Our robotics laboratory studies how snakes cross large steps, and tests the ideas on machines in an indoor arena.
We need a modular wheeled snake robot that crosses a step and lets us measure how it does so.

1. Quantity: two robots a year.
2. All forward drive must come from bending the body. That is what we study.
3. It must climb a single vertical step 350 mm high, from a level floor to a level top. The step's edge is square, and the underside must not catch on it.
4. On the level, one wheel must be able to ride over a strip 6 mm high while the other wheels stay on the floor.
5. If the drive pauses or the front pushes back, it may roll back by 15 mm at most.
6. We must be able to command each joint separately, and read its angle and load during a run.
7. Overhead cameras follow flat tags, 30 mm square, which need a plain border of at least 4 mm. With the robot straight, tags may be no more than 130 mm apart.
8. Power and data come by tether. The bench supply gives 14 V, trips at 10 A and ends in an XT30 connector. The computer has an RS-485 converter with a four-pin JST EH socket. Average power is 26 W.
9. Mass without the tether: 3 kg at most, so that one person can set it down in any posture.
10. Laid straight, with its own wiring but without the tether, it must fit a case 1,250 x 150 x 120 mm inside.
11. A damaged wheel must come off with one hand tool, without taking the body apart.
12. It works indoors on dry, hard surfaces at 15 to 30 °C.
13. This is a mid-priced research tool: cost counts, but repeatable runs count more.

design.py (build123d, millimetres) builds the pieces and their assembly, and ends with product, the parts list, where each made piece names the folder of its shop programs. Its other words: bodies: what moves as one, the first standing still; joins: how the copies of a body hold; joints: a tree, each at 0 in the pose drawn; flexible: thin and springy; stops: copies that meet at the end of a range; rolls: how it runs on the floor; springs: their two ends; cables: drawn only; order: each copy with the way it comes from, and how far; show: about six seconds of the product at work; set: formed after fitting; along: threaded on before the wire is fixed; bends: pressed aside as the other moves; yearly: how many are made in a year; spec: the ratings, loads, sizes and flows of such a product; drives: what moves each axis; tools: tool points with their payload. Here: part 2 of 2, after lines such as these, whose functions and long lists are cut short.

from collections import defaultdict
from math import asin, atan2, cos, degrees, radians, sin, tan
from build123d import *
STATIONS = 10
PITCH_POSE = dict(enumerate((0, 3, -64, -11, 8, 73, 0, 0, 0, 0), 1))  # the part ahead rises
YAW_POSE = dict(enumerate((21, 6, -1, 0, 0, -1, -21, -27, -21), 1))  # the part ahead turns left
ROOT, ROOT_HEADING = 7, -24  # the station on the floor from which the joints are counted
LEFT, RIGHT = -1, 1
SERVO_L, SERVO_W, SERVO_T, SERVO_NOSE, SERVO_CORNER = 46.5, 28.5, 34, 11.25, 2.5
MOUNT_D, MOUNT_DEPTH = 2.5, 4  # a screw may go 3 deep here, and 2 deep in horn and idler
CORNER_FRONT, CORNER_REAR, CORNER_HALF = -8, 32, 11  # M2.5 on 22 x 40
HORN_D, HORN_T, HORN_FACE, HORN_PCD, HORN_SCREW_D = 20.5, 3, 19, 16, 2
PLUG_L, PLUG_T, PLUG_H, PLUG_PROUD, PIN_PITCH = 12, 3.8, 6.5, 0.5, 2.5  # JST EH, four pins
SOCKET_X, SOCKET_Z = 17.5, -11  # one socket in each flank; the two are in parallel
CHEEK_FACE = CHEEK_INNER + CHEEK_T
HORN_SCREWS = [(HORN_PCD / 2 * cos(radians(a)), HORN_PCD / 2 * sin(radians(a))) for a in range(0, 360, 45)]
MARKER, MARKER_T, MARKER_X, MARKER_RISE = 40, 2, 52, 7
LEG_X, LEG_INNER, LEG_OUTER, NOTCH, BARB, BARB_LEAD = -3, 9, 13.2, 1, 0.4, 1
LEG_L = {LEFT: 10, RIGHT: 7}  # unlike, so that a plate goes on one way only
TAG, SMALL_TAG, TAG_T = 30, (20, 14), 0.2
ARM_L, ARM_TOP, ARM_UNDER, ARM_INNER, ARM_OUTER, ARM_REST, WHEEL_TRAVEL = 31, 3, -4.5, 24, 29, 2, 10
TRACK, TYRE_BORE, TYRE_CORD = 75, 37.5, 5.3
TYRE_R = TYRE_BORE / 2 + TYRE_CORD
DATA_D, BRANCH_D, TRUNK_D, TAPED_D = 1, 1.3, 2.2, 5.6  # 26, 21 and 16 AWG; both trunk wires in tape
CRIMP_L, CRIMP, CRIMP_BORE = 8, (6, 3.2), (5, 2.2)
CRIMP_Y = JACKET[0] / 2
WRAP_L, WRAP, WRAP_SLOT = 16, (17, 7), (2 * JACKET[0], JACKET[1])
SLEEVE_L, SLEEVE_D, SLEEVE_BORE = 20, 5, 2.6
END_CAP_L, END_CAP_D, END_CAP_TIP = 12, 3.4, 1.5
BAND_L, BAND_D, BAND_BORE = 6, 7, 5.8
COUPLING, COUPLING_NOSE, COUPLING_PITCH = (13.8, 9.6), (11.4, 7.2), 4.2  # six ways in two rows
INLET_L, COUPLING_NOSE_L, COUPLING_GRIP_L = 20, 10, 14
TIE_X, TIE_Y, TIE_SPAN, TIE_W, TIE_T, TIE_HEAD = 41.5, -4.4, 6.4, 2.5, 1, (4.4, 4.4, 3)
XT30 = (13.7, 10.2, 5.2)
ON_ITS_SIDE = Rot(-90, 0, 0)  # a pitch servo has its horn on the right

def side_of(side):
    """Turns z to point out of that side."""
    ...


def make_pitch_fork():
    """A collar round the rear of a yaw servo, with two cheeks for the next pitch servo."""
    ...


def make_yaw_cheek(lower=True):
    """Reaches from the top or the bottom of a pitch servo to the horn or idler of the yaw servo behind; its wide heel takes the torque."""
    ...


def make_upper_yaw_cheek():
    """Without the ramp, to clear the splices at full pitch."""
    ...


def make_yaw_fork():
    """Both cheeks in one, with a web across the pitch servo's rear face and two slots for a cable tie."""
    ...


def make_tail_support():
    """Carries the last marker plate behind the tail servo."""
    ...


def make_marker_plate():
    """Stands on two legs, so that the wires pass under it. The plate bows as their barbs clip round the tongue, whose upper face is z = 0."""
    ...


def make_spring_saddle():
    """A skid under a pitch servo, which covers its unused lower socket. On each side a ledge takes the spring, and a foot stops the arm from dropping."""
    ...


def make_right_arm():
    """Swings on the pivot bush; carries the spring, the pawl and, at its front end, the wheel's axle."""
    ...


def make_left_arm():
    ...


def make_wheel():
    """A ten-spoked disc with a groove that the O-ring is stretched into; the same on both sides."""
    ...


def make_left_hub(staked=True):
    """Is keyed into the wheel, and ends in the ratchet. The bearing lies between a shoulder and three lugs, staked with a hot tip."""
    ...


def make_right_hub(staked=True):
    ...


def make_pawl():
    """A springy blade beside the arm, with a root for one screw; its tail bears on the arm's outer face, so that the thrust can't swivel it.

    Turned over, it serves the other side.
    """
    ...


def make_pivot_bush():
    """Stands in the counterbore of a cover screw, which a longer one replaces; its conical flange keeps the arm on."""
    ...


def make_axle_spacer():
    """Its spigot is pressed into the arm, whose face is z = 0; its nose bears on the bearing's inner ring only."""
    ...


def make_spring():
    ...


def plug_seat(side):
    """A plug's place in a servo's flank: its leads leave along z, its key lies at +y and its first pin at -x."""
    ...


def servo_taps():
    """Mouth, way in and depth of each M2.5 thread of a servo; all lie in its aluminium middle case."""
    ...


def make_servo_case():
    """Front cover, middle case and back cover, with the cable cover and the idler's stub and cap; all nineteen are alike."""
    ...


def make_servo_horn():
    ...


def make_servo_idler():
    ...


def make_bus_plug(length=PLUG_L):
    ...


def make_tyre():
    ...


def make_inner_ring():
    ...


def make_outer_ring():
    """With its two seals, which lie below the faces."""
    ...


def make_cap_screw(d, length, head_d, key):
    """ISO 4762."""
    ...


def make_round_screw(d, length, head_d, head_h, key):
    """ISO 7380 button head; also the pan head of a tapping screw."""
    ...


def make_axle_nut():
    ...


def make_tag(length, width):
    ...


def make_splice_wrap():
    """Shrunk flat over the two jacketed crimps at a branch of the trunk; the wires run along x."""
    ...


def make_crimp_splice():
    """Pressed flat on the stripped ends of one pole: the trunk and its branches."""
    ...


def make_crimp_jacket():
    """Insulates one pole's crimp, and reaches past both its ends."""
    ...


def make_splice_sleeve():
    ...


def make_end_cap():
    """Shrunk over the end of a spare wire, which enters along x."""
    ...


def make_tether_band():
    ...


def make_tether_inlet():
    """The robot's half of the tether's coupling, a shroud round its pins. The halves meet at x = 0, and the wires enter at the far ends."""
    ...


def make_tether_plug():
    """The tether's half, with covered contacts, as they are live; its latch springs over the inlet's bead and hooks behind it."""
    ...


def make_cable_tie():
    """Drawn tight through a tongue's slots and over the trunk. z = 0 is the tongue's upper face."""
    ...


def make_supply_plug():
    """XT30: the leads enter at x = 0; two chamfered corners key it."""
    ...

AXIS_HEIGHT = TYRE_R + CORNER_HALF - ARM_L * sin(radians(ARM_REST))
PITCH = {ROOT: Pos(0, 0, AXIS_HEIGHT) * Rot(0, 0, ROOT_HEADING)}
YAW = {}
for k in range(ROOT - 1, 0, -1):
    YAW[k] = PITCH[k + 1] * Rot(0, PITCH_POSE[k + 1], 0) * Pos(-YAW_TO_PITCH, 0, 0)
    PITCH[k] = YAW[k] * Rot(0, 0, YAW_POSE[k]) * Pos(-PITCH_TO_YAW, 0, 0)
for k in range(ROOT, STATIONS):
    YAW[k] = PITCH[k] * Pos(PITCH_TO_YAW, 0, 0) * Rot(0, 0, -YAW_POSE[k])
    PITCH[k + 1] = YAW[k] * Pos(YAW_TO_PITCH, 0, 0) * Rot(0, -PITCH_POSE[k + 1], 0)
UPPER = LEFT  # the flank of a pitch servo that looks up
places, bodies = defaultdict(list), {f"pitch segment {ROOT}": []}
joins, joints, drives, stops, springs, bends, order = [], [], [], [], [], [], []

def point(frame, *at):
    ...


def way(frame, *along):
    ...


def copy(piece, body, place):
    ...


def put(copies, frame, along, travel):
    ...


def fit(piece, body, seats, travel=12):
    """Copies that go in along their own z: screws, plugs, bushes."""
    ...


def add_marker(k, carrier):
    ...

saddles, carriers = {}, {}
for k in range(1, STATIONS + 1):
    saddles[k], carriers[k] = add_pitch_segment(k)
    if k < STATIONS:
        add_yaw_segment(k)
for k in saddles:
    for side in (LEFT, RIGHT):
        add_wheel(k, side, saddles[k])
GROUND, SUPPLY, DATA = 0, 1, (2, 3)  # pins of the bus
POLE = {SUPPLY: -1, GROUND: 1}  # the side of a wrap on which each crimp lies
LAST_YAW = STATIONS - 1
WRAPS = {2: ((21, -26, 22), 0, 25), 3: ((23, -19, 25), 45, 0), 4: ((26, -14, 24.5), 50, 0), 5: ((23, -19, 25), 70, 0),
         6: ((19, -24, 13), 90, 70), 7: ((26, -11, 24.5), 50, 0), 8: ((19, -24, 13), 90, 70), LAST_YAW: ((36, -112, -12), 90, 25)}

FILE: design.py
WRAP_PIECES = {2: "White splice wrap", 6: "Black splice wrap", 8: "Yellow splice wrap"}  # the others are orange
FIRST_WRAP, HANGING = min(WRAPS), (6, 8)  # these hang down, with the trunk in and out at their top
SLEEVES = {2: ((-2, -32, 41), 0, 48), 5: ((27, -44, 28), 85, -15), 6: ((31, 2, 26), -70, 0), 8: ((38, -32, 36), 50, -25)}
BRANCH_SLEEVES = {4: ((21, -27, 9), 180, 65)}
TOP_WRAP, TOP_WRAP_AT = 3, (29, -4.4, 26.3)  # ties the trunk on that pitch segment
END_CAPS = {SUPPLY: ((-14, -32, 54.5), 0, 48), GROUND: ((-8, -36, 30), -30, 25)}  # on the trunk's spare ends
COUPLING_AT = ((36, -158, -27), 90, 0)  # where the tether unplugs
TRUNK_WAYS, BUS_WAYS = {SUPPLY: (-1, 1), GROUND: (0, 1)}, {GROUND: (1, 1), DATA[0]: (0, -1), DATA[1]: (1, -1)}  # column and row
TETHER_BAND, TETHER_END, BUS_END_X = ((36, -186, -29), 90, 0), (30, -212), 46  # the tether runs on for metres
TUNNEL_Z, WIRE_GAP = 26, 1.5
# The wires keep inboard of the wheels, or ahead of and above the room that a tyre sweeps over its pitch joint's range and its spring's travel.
BESIDE_Y, RISER_Y = 20.5, -27  # by the plug of a yaw servo, and between its fork and the next wheel
SHOULDER = (40, -27, 30)  # where the loops from a wrap turn to the rear
WIDE_LOOPS = {5: ((-7, -36, -9), (-4, -52, 2)), LAST_YAW: ((-7, -35, -9), (-4, -46, 8), (2, -40, 32), (13, -30, 38))}  # ahead of the wheel
# The crowns of the loops over the pitch joints, as y and z: each has the length for 90 degrees both ways, as the splices hang free.
# The trunk is tied just behind pitch joint 9, so its loop there holds all its own slack.
CROWNS = {2: (-30, 36), 3: (-25, 28), 4: (-29, 37), 5: (-29, 39), 6: (-54, 31), 7: (-29, 33), 8: (-29, 37), 9: (-30, 33), 10: (-28, 36)}
TRUNK_CROWNS = {3: (-24, 35), 4: (-27, 41), 5: (-27, 44), 6: (-64, 41), 7: (26, 35), 8: (-27, 42), 9: (-52, 52)}
cables = []


def lying(at, heading, dip):
    return Pos(*at) * Rot(0, 0, -heading) * Rot(0, dip, 0)


TETHER_COUPLING = lying(*COUPLING_AT)
SUPPLY_PLUG = lying((*TETHER_END, XT30[2] / 2 - AXIS_HEIGHT), 100, 0)
BUS_END = Pos(BUS_END_X, TETHER_END[1], PLUG_T / 2 - AXIS_HEIGHT) * side_of(RIGHT) * Rot(0, 0, 180)


def on(body, frame, at, along):
    return [body, point(frame, *at), *([way(frame, *along)] if along else [])]


def on_pitch(k, *at, along=None, place=Pos()):
    return on(f"pitch segment {k}", PITCH[k] * place, at, along)


def on_yaw(k, *at, along=None, place=Pos()):
    return on(f"yaw segment {k}", YAW[k] * place, at, along)


def over_pitch_joint(k, *at):
    """The crown of a slack loop, turned by half the joint's angle."""
    return on_pitch(k, *at, along=(1, 0, 0), place=Rot(0, PITCH_POSE[k] / 2, 0))


def from_crimp(k, pin, end, y=0, z=0):
    """From a crimp's front (-1) or rear (1) mouth out of that end of its wrap."""
    return [on_yaw(k, end * x / 2, POLE[pin] * CRIMP_Y + y, z, along=(end, 0, 0), place=lying(*WRAPS[k])) for x in (CRIMP_L, WRAP_L)]


def branch(k, pin, end, side, layer=0):
    """A branch leaves its crimp beside the trunk."""
    return from_crimp(k, pin, end, side * (TRUNK_D + BRANCH_D) / 2, layer * BRANCH_D / 2)


def backward(path):
    return [[body, at, *([-v for v in along] for along in ways)] for body, at, *ways in reversed(path)]


def through_sleeve(k, how, y=0, z=0):
    """Through it, or alongside."""
    return [on_yaw(k, x, y, z, along=(1, 0, 0), place=lying(*how)) for x in (-SLEEVE_L / 2, SLEEVE_L / 2)]


def through_band(y, z):
    return [on_yaw(LAST_YAW, x, y, z, along=(1, 0, 0), place=lying(*TETHER_BAND)) for x in (-BAND_L / 2, BAND_L / 2)]


def at_coupling(x, column, row):
    """Where a wire ends at the inlet or starts at the tether's plug."""
    return on_yaw(LAST_YAW, x, column * COUPLING_PITCH, row * COUPLING_PITCH / 2, along=(1, 0, 0), place=TETHER_COUPLING)


def through_tunnel(k, y, z=TUNNEL_Z):
    return [on_pitch(k, MARKER_X + LEG_X + end * LEG_L[LEFT], y, z, along=(1, 0, 0)) for end in (-1, 1)]


def pin_at(pin):
    """A pin's place in its plug's own frame, the same in every plug."""
    return Pos((pin - 1.5) * PIN_PITCH, 0, 0)


def pin_x(pin, side=LEFT):
    return (plug_seat(side) * pin_at(pin)).position.X


def from_pitch_plug(k, pin, side=0):
    """Two data wires lie side by side in a contact."""
    return [on_pitch(k, 0, side * DATA_D / 2, 0, along=(0, 0, 1), place=ON_ITS_SIDE * plug_seat(UPPER) * pin_at(pin))]


def from_yaw_plug(k, pin, side):
    """Out of the plug and up beside the servo, clear of the arm ahead."""
    return [on_yaw(k, 0, 0, 0, along=(0, 0, 1), place=plug_seat(side) * pin_at(pin)),
            on_yaw(k, pin_x(pin, side), side * BESIDE_Y, SOCKET_Z + 6, along=(0, 0.2 * side, 1))]


def crown(k, lane):
    """Over pitch joint k; the wires of a loop lie in lanes, side by side."""
    return over_pitch_joint(k, 0, CROWNS[k][0] + lane * WIRE_GAP, CROWNS[k][1])


def past_shoulder(k, y, z):
    return on_yaw(k, 0, y, z, place=Pos(*SHOULDER))


def onto_pitch_plug(k, pin):
    return [crown(k, pin), on_pitch(k, pin_x(pin) - 1, -18, 23), *backward(from_pitch_plug(k, pin, LEFT * (pin in DATA)))]


def into_tunnel(k, pin, y):
    """From the plug of a pitch servo to the rear, under its marker."""
    over = [on_pitch(k, pin_x(pin) + 6, (y + 3 * SOCKET_Z) / 4, 25.5 - pin)]
    if k == TOP_WRAP:  # round the wrap
        over = [on_pitch(k, pin_x(pin) - 2, 0, 20), on_pitch(k, 27, y + 2, 26)]
    return [*from_pitch_plug(k, pin, RIGHT * (pin in DATA)), *over, *through_tunnel(k, y)]


def wire(through, d=BRANCH_D, finish="black rubber"):
    cables.append({"d": d, "finish": finish, "through": through})


def add_jumpers(k):
    """The data pair, from a pitch servo under the marker to the yaw servo, and from there past the wheel to the next pitch servo."""
    for n, pin in enumerate(DATA):
        spread, x = WIRE_GAP * n, pin_x(pin)
        wire([*into_tunnel(k, pin, 5.5 + spread), on_yaw(k, 15 - spread, 14 + spread, 25), on_yaw(k, pin_x(pin, RIGHT) + 2, 24, 10),
              *backward(from_yaw_plug(k, pin, RIGHT))], DATA_D)
        if k in WIDE_LOOPS:
            out = [from_yaw_plug(k, pin, LEFT)[0], *(on_yaw(k, x + back, y - spread, z) for back, y, z in WIDE_LOOPS[k])]
        else:
            out = [*from_yaw_plug(k, pin, LEFT), on_yaw(k, x + 12, RISER_Y + spread, 7)]
        wire([*out, *onto_pitch_plug(k + 1, pin)], DATA_D)


def add_branches(k, pin):
    """From a splice, one lead to the yaw servo beside it and one to the pitch servo behind."""
    x = pin_x(pin)
    if k == LAST_YAW:  # back along the tether
        wire([*branch(k, pin, -1, LEFT), on_yaw(k, x + 9, -70, 12), on_yaw(k, x + 2, -38, 22), *backward(from_yaw_plug(k, pin, LEFT))])
        wire([*branch(k, pin, -1, RIGHT), on_yaw(k, x + 27, -70, 6), on_yaw(k, x + 24, -52, 28), past_shoulder(k, pin * WIRE_GAP - 4, 8),
              *onto_pitch_plug(k + 1, pin)])
        return
    if k in HANGING:
        down, onward = [], [on_yaw(k, 26 + 3 * POLE[pin], RISER_Y - pin * WIRE_GAP, -2, along=(1, 0, 0)), on_yaw(k, 35 + POLE[pin], RISER_Y, 14)]
    else:
        down = through_sleeve(k, BRANCH_SLEEVES[k]) if k in BRANCH_SLEEVES and pin == SUPPLY else [on_yaw(k, 32 - 3 * pin, RISER_Y - pin * WIRE_GAP, 9)]
        onward = [past_shoulder(k, POLE[pin] * WIRE_GAP, -2 - 5 * (k == FIRST_WRAP))]
        if k in WIDE_LOOPS:  # out below the sleeve
            onward = [on_yaw(k, SLEEVES[k][0][0] + 1 - POLE[pin] * WIRE_GAP, -41, 21, along=(0, -1, 0))]
    wire([*branch(k, pin, 1, LEFT), *down, *backward(from_yaw_plug(k, pin, LEFT))])
    wire([*branch(k, pin, 1, RIGHT), *onward, *onto_pitch_plug(k + 1, pin)])


def add_head_branches(pin):
    """From the first splice forward, one lead each to pitch servo 2, yaw servo 1 and pitch servo 1."""
    def lane(n):
        return -7.5 + (2 * n + pin) * WIRE_GAP

    def to_splice(n, side, layer):
        return [on_yaw(FIRST_WRAP, 9 + lane(n) / 3, lane(n) - 8, 26.5, along=(0.1, -1, 0)), *backward(branch(FIRST_WRAP, pin, -1, side, layer))]

    def past_pitch_servo(n):
        return [crown(FIRST_WRAP, 2 * n + pin), on_pitch(FIRST_WRAP, 22, -11 + lane(n), 30), *through_tunnel(FIRST_WRAP, lane(n))]

    wire([*into_tunnel(FIRST_WRAP, pin, lane(2)), *to_splice(2, RIGHT, 1)])
    wire([*into_tunnel(1, pin, lane(2)), on_yaw(1, 22, -14 + lane(2), 27), *past_pitch_servo(1), *to_splice(1, RIGHT, -1)])
    wire([*from_yaw_plug(1, pin, LEFT), on_yaw(1, pin_x(pin) + 12, RISER_Y + pin * WIRE_GAP, 9), *past_pitch_servo(0), *to_splice(0, LEFT, 0)])


def over_top_wrap(y):
    """The trunk's way from the first splice to the wrap on the next pitch segment."""
    return [on_yaw(FIRST_WRAP, 43, -26 + y, 24), over_pitch_joint(TOP_WRAP, 3, TRUNK_CROWNS[TOP_WRAP][0] + y, TRUNK_CROWNS[TOP_WRAP][1]),
            on_pitch(TOP_WRAP, -WRAP_L / 2 - 5, y, 0, along=(1, 0, 0), place=Pos(*TOP_WRAP_AT))]


def add_trunk(pin, finish):
    """One of the two supply wires, from splice to splice and on to the plug on the floor."""
    half = POLE[pin] * TRUNK_D / 2
    path = [on_yaw(FIRST_WRAP, x, 0, 0, along=(1, 0, 0), place=lying(*END_CAPS[pin])) for x in (END_CAP_TIP - END_CAP_L / 2, END_CAP_L / 2)]
    if pin == SUPPLY:
        path += through_sleeve(FIRST_WRAP, SLEEVES[FIRST_WRAP])
    for k in range(FIRST_WRAP, LAST_YAW):
        apart = TRUNK_D / 2 * (k in HANGING)
        wire([*path, *backward(from_crimp(k, pin, -1, -apart))], TRUNK_D, finish)
        path = from_crimp(k, pin, -1 if k in HANGING else 1, apart)
        if k == FIRST_WRAP:
            path += over_top_wrap(half)
        else:
            if k in SLEEVES:
                path += through_sleeve(k, SLEEVES[k], (pin == GROUND) * (SLEEVE_D + TRUNK_D) / 2)
            else:
                path.append(past_shoulder(k, half, 1))
            crown_y, crown_z = TRUNK_CROWNS[k + 1]
            side = RIGHT if crown_y > 0 else LEFT
            path += [over_pitch_joint(k + 1, 6, crown_y + half, crown_z), on_pitch(k + 1, 26, side * 10 + half, 27.5)]
        path += through_tunnel(k + 1, TIE_Y + half, CHEEK_FACE + TRUNK_D / 2 if k + 1 == LAST_YAW else TUNNEL_Z)
    wire([*path, on_yaw(LAST_YAW, 19 + half, -16, 27), on_yaw(LAST_YAW, 30 + half, -56, 20), *backward(from_crimp(LAST_YAW, pin, -1))], TRUNK_D, finish)
    wire([*from_crimp(LAST_YAW, pin, 1), at_coupling(-INLET_L, *TRUNK_WAYS[pin])], TRUNK_D, finish)
    wire([at_coupling(COUPLING_GRIP_L, *TRUNK_WAYS[pin]), *through_band(half, 0.8),
          on_yaw(LAST_YAW, 0, POLE[pin] * XT30[1] / 4, 0, along=(1, 0, 0), place=SUPPLY_PLUG)], TRUNK_D, finish)


def add_bus_lead():
    """The RS-485 pair from the tail servo, and ground from the last splice, to a plug for the USB converter; a band hands their pull to the trunk."""
    for n, pin in enumerate((*DATA, GROUND), -1):
        x = pin_x(pin)
        start = branch(LAST_YAW, pin, 1, RIGHT) if pin == GROUND else [
            *from_pitch_plug(STATIONS, pin, RIGHT), on_pitch(STATIONS, x - 4, -20, 33), on_pitch(STATIONS, x - 22, -46, 30),
            on_yaw(LAST_YAW, x + 29, -70, 0), on_yaw(LAST_YAW, x + 29, -112, -18)]
        wire([*start, at_coupling(-INLET_L, *BUS_WAYS[pin])], DATA_D)
        wire([at_coupling(COUPLING_GRIP_L, *BUS_WAYS[pin]), *through_band(n * BRANCH_D, -1.1), on_yaw(LAST_YAW, 0, 0, 0, along=(0, 0, -1), place=BUS_END * pin_at(pin))], DATA_D)


def add_splice(k):
    """Each pole has its own crimp and jacket, and one wrap holds the two; it hangs on its wires."""
    body, frame = f"yaw segment {k}", YAW[k] * lying(*WRAPS[k])
    wrap = copy(WRAP_PIECES.get(k, "Splice wrap"), body, frame)
    steps = [{"put": [wrap]}]
    for pin, side in POLE.items():
        crimp, jacket = (copy(piece, body, frame * Pos(0, side * CRIMP_Y, 0)) for piece in ("Crimp splice", "Crimp jacket"))
        joins.extend([[jacket, crimp, "glue"], [wrap, jacket, "glue"]])  # by the tubes' hot-melt lining
        pole = f"{'supply' if pin == SUPPLY else 'ground'} crimp {k}"
        order.append({"group": pole, "steps": [{"put": [crimp]}, put([jacket], frame, (1, 0, 0), WRAP_L)]})
        steps.append(put([f"@{pole}"], frame, (1, 0, 0), WRAP_L))
    order.append({"group": f"splice {k}", "steps": steps})
    order.append(put([f"@splice {k}"], YAW[k], (0, -1, 1), 30))


for k in YAW:
    add_jumpers(k)
for pin, finish in ((SUPPLY, "#c8322d plastic"), (GROUND, "black rubber")):
    add_trunk(pin, finish)
    add_head_branches(pin)
    for k in WRAPS:
        add_branches(k, pin)
wire(over_top_wrap(0), TAPED_D, "white plastic")  # tape round both trunk wires
add_bus_lead()
for k in WRAPS:
    add_splice(k)
order.append(fit("Splice wrap", f"pitch segment {TOP_WRAP}", [PITCH[TOP_WRAP] * Pos(*TOP_WRAP_AT)], 20))
for k, how in (*SLEEVES.items(), *BRANCH_SLEEVES.items()):
    order.append(put([copy("Splice sleeve", f"yaw segment {k}", YAW[k] * lying(*how))], YAW[k], (0, -1, 1), 30))
for piece, pin in (("Red end cap", SUPPLY), ("Black end cap", GROUND)):
    place = YAW[FIRST_WRAP] * lying(*END_CAPS[pin])
    order.append(put([copy(piece, f"yaw segment {FIRST_WRAP}", place)], place, (-1, 0, 0), END_CAP_L))
tie = copy("Cable tie", f"pitch segment {LAST_YAW}", PITCH[LAST_YAW] * Pos(TIE_X, TIE_Y, CHEEK_FACE))  # takes the tether's pull
order.append({"put": [tie], "in_place": "tied"})
joins.append([tie, carriers[LAST_YAW], "tie"])
inlet, tether_plug = (copy(piece, f"yaw segment {LAST_YAW}", YAW[LAST_YAW] * TETHER_COUPLING) for piece in ("Tether inlet", "Tether plug"))
order.append(put([inlet], YAW[LAST_YAW], (0, 0, 1), 10))
order.append(put([tether_plug], YAW[LAST_YAW] * TETHER_COUPLING, (1, 0, 0), 15))
joins.append([tether_plug, inlet, "snap"])
for piece, place in (("Tether band", lying(*TETHER_BAND)), ("Supply plug", SUPPLY_PLUG), ("Bus plug", BUS_END)):
    order.append(put([copy(piece, f"yaw segment {LAST_YAW}", YAW[LAST_YAW] * place)], YAW[LAST_YAW], (0, 0, 1), 10))
for k, carrier in carriers.items():
    add_marker(k, carrier)


def copies(piece, shape):
    return [place * shape for place in places[piece]]


if __name__ == "__main__":
    cheek, wheel, outer_ring, wrap = make_yaw_cheek(), make_wheel(), make_outer_ring(), make_splice_wrap()
    case, end_cap, upper_cheek = make_servo_case(), make_end_cap(), make_upper_yaw_cheek()
    left_arm, right_arm, left_hub, right_hub = make_left_arm(), make_right_arm(), make_left_hub(), make_right_hub()
    assembly = Compound(children=[
        *copies("Pitch servo case", case),  # Pitch servo case
        *copies("Yaw servo case", case),  # Yaw servo case
        *copies("Servo horn", make_servo_horn()),  # Servo horn
        *copies("Servo idler", make_servo_idler()),  # Servo idler
        *copies("Pitch fork", make_pitch_fork()),  # Pitch fork
        *copies("Yaw fork", make_yaw_fork()),  # Yaw fork
        *copies("Yaw cheek", cheek),  # Yaw cheek
        *copies("Blue yaw cheek", cheek),  # Blue yaw cheek
        *copies("Upper yaw cheek", upper_cheek),  # Upper yaw cheek
        *copies("Blue upper yaw cheek", upper_cheek),  # Blue upper yaw cheek
        *copies("Tail support", make_tail_support()),  # Tail support
        *copies("Marker plate", make_marker_plate()),  # Marker plate
        *copies("Marker tag", make_tag(TAG, TAG)),  # Marker tag
        *copies("Small tag", make_tag(*SMALL_TAG)),  # Small tag
        *copies("Spring saddle", make_spring_saddle()),  # Spring saddle
        *copies("Left arm", left_arm),  # Left arm
        *copies("Right arm", right_arm),  # Right arm
        *copies("Blue left arm", left_arm),  # Blue left arm
        *copies("Blue right arm", right_arm),  # Blue right arm
        *copies("Pivot bush", make_pivot_bush()),  # Pivot bush
        *copies("Spring", make_spring()),  # Spring
        *copies("Pawl", make_pawl()),  # Pawl
        *copies("Axle spacer", make_axle_spacer()),  # Axle spacer
        *copies("Blue wheel", wheel),  # Blue wheel
        *copies("White wheel", wheel),  # White wheel
        *copies("Left hub", left_hub),  # Left hub
        *copies("Right hub", right_hub),  # Right hub
        *copies("Green left hub", left_hub),  # Green left hub
        *copies("Green right hub", right_hub),  # Green right hub
        *copies("Tyre", make_tyre()),  # Tyre
        *copies("Sealed bearing outer ring", outer_ring),  # Sealed bearing outer ring
        *copies("Shielded bearing outer ring", outer_ring),  # Shielded bearing outer ring
        *copies("Bearing inner ring", make_inner_ring()),  # Bearing inner ring
        *copies("Bus plug", make_bus_plug()),  # Bus plug
        *copies("Supply plug", make_supply_plug()),  # Supply plug
        *copies("Tether inlet", make_tether_inlet()),  # Tether inlet
        *copies("Tether plug", make_tether_plug()),  # Tether plug
        *copies("Splice wrap", wrap),  # Splice wrap
        *copies("White splice wrap", wrap),  # White splice wrap
        *copies("Yellow splice wrap", wrap),  # Yellow splice wrap
        *copies("Black splice wrap", wrap),  # Black splice wrap
        *copies("Crimp splice", make_crimp_splice()),  # Crimp splice
        *copies("Crimp jacket", make_crimp_jacket()),  # Crimp jacket
        *copies("Splice sleeve", make_splice_sleeve()),  # Splice sleeve
        *copies("Red end cap", end_cap),  # Red end cap
        *copies("Black end cap", end_cap),  # Black end cap
        *copies("Tether band", make_tether_band()),  # Tether band
        *copies("Cable tie", make_cable_tie()),  # Cable tie
        *copies("Case screw", make_round_screw(2.5, 12, 4.7, 1.4, 1.5)),  # Case screw
        *copies("Saddle screw", make_round_screw(2.5, 6, 4.7, 1.4, 1.5)),  # Saddle screw
        *copies("Frame screw", make_cap_screw(2.5, 6, 4.5, 2)),  # Frame screw
        *copies("Tail screw", make_cap_screw(2.5, 6, 4.5, 2)),  # Tail screw
        *copies("Horn screw", make_cap_screw(2, 4, 3.8, 1.5)),  # Horn screw
        *copies("Pivot screw", make_cap_screw(2.5, 25, 4.5, 2)),  # Pivot screw
        *copies("Axle screw", make_round_screw(3, 16, 5.7, 1.65, 2)),  # Axle screw
        *copies("Axle nut", make_axle_nut()),  # Axle nut
        *copies("Pawl screw", make_round_screw(2.2, 6.5, 4.2, 1.8, 1.5)),  # Pawl screw
    ])

WHITE, BLUE, GREY, GREEN = "#f1efe8 plastic", "#8fcdf2 plastic", "#b9bbb8 plastic", "#9cc456 plastic"
ORANGE, STAINLESS = "#e8603c plastic", "stainless steel"
SERVO = "Dynamixel XM430-W350-R smart servo, 14 V, 353.5:1, with HN12 horn and idler set"
CASE_THREADS = [{"male": False, "d": MOUNT_D, "pitch": 0.45, "from": mouth, "to": tuple(Vector(mouth) + Vector(into) * depth)} for mouth, into, depth in servo_taps()]


def horn_threads(up):
    return [{"male": False, "d": HORN_SCREW_D, "pitch": 0.4, "from": [x, y, up * HORN_FACE], "to": [x, y, up * (HORN_FACE - HORN_T)]} for x, y in HORN_SCREWS]


GAIT_YAW, GAIT_LAG, BRIDGE = 30, 45, (3, 4, 5, 6)  # the yaw joints between the two levels only steer and balance
IN_LINE, ALSO_ROLLING = (6, 7, 8), (1, 2, 3, 9, 10)
CLIMBING = tuple(PITCH_POSE.values())
SEARCHING = (45, -40, 27, -11, 8, 73, 0, 0, 0, 0)
TAIL_LIFTED = (*CLIMBING[:ROOT], 3, 6, 12)
DRAWN_BACK = (0, -65, -70, 0, 65, 70, 0, 0, 0, 0)  # brings the centre of mass behind station 7
REARING, BRACED = (0, -40, -85, -5, 5, 85, 45, 0, 0, 0), {7: 10, 8: -60, 9: -30}  # the tail curls to both sides of the centre of mass


def gait(phase, pitches, distance, lean, steer=0, held=()):
    """The yaw wave at that phase, which passes over the bridge; the bridge leans over the wheels on the floor, which roll the distance."""
    yaws = {k: GAIT_YAW * sin(radians(phase - GAIT_LAG * (k + len(BRIDGE) * (k < BRIDGE[0])))) for k in YAW_POSE}
    yaws |= dict(zip(BRIDGE, (lean, steer, -lean, -steer))) | dict(held)
    move = {f"yaw {k}": round(angle) - YAW_POSE[k] for k, angle in yaws.items()}
    move |= {f"pitch {k}": angle - PITCH_POSE[k] for k, angle in enumerate(pitches, 1)}
    move |= {f"{hand} wheel {k}": round(degrees(distance / TYRE_R)) for k in ALSO_ROLLING for hand in ("left", "right")}
    return move | {"roll": distance}


show = [
    {"move": gait(270, SEARCHING, 0, lean=-10, steer=5), "seconds": 1.2},
    {"move": gait(360, CLIMBING, 40, lean=13), "seconds": 1.2},
    {"move": gait(450, TAIL_LIFTED, 80, lean=12), "seconds": 1},
    {"move": gait(540, DRAWN_BACK, 120, lean=-12), "seconds": 1.8},
    {"move": gait(630, REARING, 160, lean=-2, held=BRACED), "seconds": 1.8},
]


def printed(folder, finish):
    return {"folder": folder, "material": "PETG", "finish": finish}


product = {
    "name": "Wheeled snake robot",
    "yearly": 2,
    "pieces": {
        "Pitch servo case": {"bought": SERVO, "finish": "#1c1c1e plastic", "material": "aluminium", "grams": 78, "threads": CASE_THREADS},
        "Yaw servo case": {"bought": SERVO, "finish": "#1c1c1e plastic", "material": "aluminium", "grams": 78, "threads": CASE_THREADS},
        "Servo horn": {"bought": SERVO, "finish": "black paint", "material": "aluminium", "grams": 4, "threads": horn_threads(1)},
        "Servo idler": {"bought": SERVO, "finish": "aluminium", "material": "aluminium", "grams": 3, "threads": horn_threads(-1)},
        "Pitch fork": printed("pitch_fork", WHITE),
        "Yaw fork": printed("yaw_fork", WHITE),
        "Yaw cheek": printed("yaw_cheek", WHITE),
        "Blue yaw cheek": printed("yaw_cheek", BLUE),
        "Upper yaw cheek": printed("upper_yaw_cheek", WHITE),
        "Blue upper yaw cheek": printed("upper_yaw_cheek", BLUE),
        "Tail support": printed("tail_support", BLUE),
        "Marker plate": printed("marker_plate", WHITE),
        "Marker tag": {"bought": "self-adhesive tracking tag 30 x 30, matt", "finish": "#242424 plastic", "material": "PET", "grams": 0.2},
        "Small tag": {"bought": "self-adhesive label 20 x 14, matt", "finish": "white plastic", "material": "PET", "grams": 0.1},
        "Spring saddle": printed("spring_saddle", WHITE),
        "Left arm": printed("left_arm", WHITE),
        "Right arm": printed("right_arm", WHITE),
        "Blue left arm": printed("left_arm", BLUE),
        "Blue right arm": printed("right_arm", BLUE),
        "Pivot bush": {"folder": "pivot_bush", "material": "brass C360", "finish": "brass"},
        "Spring": {"folder": "spring", "material": "spring steel", "finish": "steel"},
        "Pawl": {"folder": "pawl", "material": "acetal (POM)", "finish": WHITE, "flexible": True},
        "Axle spacer": {"folder": "axle_spacer", "material": "brass C360", "finish": "brass"},
        "Blue wheel": printed("wheel", BLUE),
        "White wheel": printed("wheel", WHITE),
        "Left hub": printed("left_hub", GREY) | {"set": True},
        "Right hub": printed("right_hub", GREY) | {"set": True},
        "Green left hub": printed("left_hub", GREEN) | {"set": True},
        "Green right hub": printed("right_hub", GREEN) | {"set": True},
        "Tyre": {"bought": "ORING 37.5x5.3", "material": "rubber NBR", "finish": "black rubber"},
        "Sealed bearing outer ring": {"bought": "BEARING 623", "finish": "#8fb53a plastic"},
        "Shielded bearing outer ring": {"bought": "BEARING 623", "finish": "steel"},
        "Bearing inner ring": {"bought": "BEARING 623", "finish": "steel"},
        "Bus plug": {"bought": "JST EHR-4 plug with crimp contacts, 3 A", "finish": "white plastic", "material": "PA6", "grams": 0.4},
        "Supply plug": {"bought": "XT30 DC power plug, 15 A, for the 14 V supply", "finish": "yellow plastic", "material": "PA6", "grams": 1},
        "Tether inlet": {"bought": "latching 6-way wire-to-wire housing, 4.2 mm pitch, with male crimp contacts, 13 A", "finish": "white plastic", "material": "PA6", "grams": 2},
        "Tether plug": {"bought": "latching 6-way wire-to-wire housing, 4.2 mm pitch, with female crimp contacts, 13 A", "finish": "white plastic", "material": "PA6", "grams": 2},
        "Splice wrap": {"bought": "adhesive-lined heat-shrink tube 12 mm", "finish": ORANGE, "material": "rubber", "grams": 1},
        "White splice wrap": {"bought": "adhesive-lined heat-shrink tube 12 mm, white", "finish": WHITE, "material": "rubber", "grams": 1},
        "Yellow splice wrap": {"bought": "adhesive-lined heat-shrink tube 12 mm, yellow", "finish": "#efe04a plastic", "material": "rubber", "grams": 1},
        "Black splice wrap": {"bought": "adhesive-lined heat-shrink tube 12 mm, black", "finish": "black rubber", "material": "rubber", "grams": 1},
        "Crimp splice": {"bought": "crimp splice terminal, tinned copper, 1.5 to 4 mm2, 15 A", "finish": "zinc steel", "material": "copper", "grams": 0.6},
        "Crimp jacket": {"bought": "adhesive-lined heat-shrink tube 6 mm", "finish": "black rubber", "material": "rubber", "grams": 0.15},
        "Splice sleeve": {"bought": "heat-shrink tube 5 mm", "finish": ORANGE, "material": "rubber", "grams": 0.3},
        "Red end cap": {"bought": "heat-shrink end cap 3 mm, red", "finish": "#c8322d plastic", "material": "rubber", "grams": 0.1},
        "Black end cap": {"bought": "heat-shrink end cap 3 mm, black", "finish": "black rubber", "material": "rubber", "grams": 0.1},
        "Tether band": {"bought": "adhesive-lined heat-shrink tube 9 mm, white", "finish": WHITE, "material": "rubber", "grams": 0.2},
        "Cable tie": {"bought": "cable tie 2.5 x 100, 80 N", "finish": WHITE, "material": "PA6", "grams": 0.2},
        # Every machine screw has a nylon locking patch
        "Case screw": {"bought": "ISO7380 M2.5x12", "finish": STAINLESS},  # 5 mm in the middle case from the back, 8.5 from the front
        "Saddle screw": {"bought": "ISO7380 M2.5x6", "finish": STAINLESS},
        "Frame screw": {"bought": "ISO4762 M2.5x6", "finish": STAINLESS},
        "Tail screw": {"bought": "ISO4762 M2.5x6"},
        "Horn screw": {"bought": "ISO4762 M2x4"},
        "Pivot screw": {"bought": "ISO4762 M2.5x25", "finish": STAINLESS},  # 6.5 mm in the middle case on the left, 10 on the right
        "Axle screw": {"bought": "ISO7380 M3x16", "finish": STAINLESS},
        "Axle nut": {"bought": "ISO4032 M3"},
        "Pawl screw": {"bought": "TAPPING 2.2x6.5"},
    },
    "bodies": bodies,
    "joins": joins,
    "joints": joints,
    "drives": drives,
    "tools": [{"on": "Pitch servo case-1", "at": point(PITCH[1], -SERVO_NOSE, 0, 0), "payload_kg": 0}],
    "rolls": {"along": way(PITCH[ROOT], -1, 0, 0),
              "wheels": [[f"{hand} wheel {k}", f"Tyre-{2 * k + n}"] for k in IN_LINE for n, hand in ((-1, "left"), (0, "right"))]},
    "stops": stops,
    "springs": springs,
    "bends": bends,
    # Supply: one rail of 14 V from a bench unit behind its fuse and stop switch; it trips at 10 A, and gives 1.9 A on average
    # It enters at the XT30 plug (15 A), passes the tether's coupling (13 A) and runs along the 16 AWG trunk, with a splice just ahead of the coupling and at each of yaw servos 2 to 8.
    # Each servo holds its own driver, encoder and current and heat sensors, and draws 2.7 A at stall. There are no brakes.
    # Each has a 21 AWG branch of its own to pins 1 and 2 of one plug, and hands no power on: a 3 A contact carries 2.7 A at most.
    # Splice k feeds yaw servo k and pitch servo k + 1; splice 2 feeds the three head servos too, each by its own branch.
    # A servo shuts down on overload, and at 60 C to spare the PETG.
    # Bus: the RS-485 pair, pins 3 and 4, from the plug on the floor to pitch servo 10, then from servo to servo up to the head.
    # It passes a yaw servo from socket to socket, and a pitch servo in its upper plug, where two 26 AWG wires share each contact.
    "cables": cables,
    "order": order,
    "show": show,
    "spec": {"grams": 2370, "volts": 14, "watts": 26,
             "loads": [{"joint": "pitch 7", "newton_metres": 4.6}, {"joint": "yaw 6", "newton_metres": 4.6},
                       # One wheel takes the side force at which the whole robot slides
                       {"on": bodies[f"right arm {ROOT}"][0], "newtons": 19, "way": way(PITCH[ROOT], 0, -1, 0),
                        "at": point(PITCH[ROOT], CORNER_REAR - ARM_L, TRACK / 2, -AXIS_HEIGHT)}]},
}
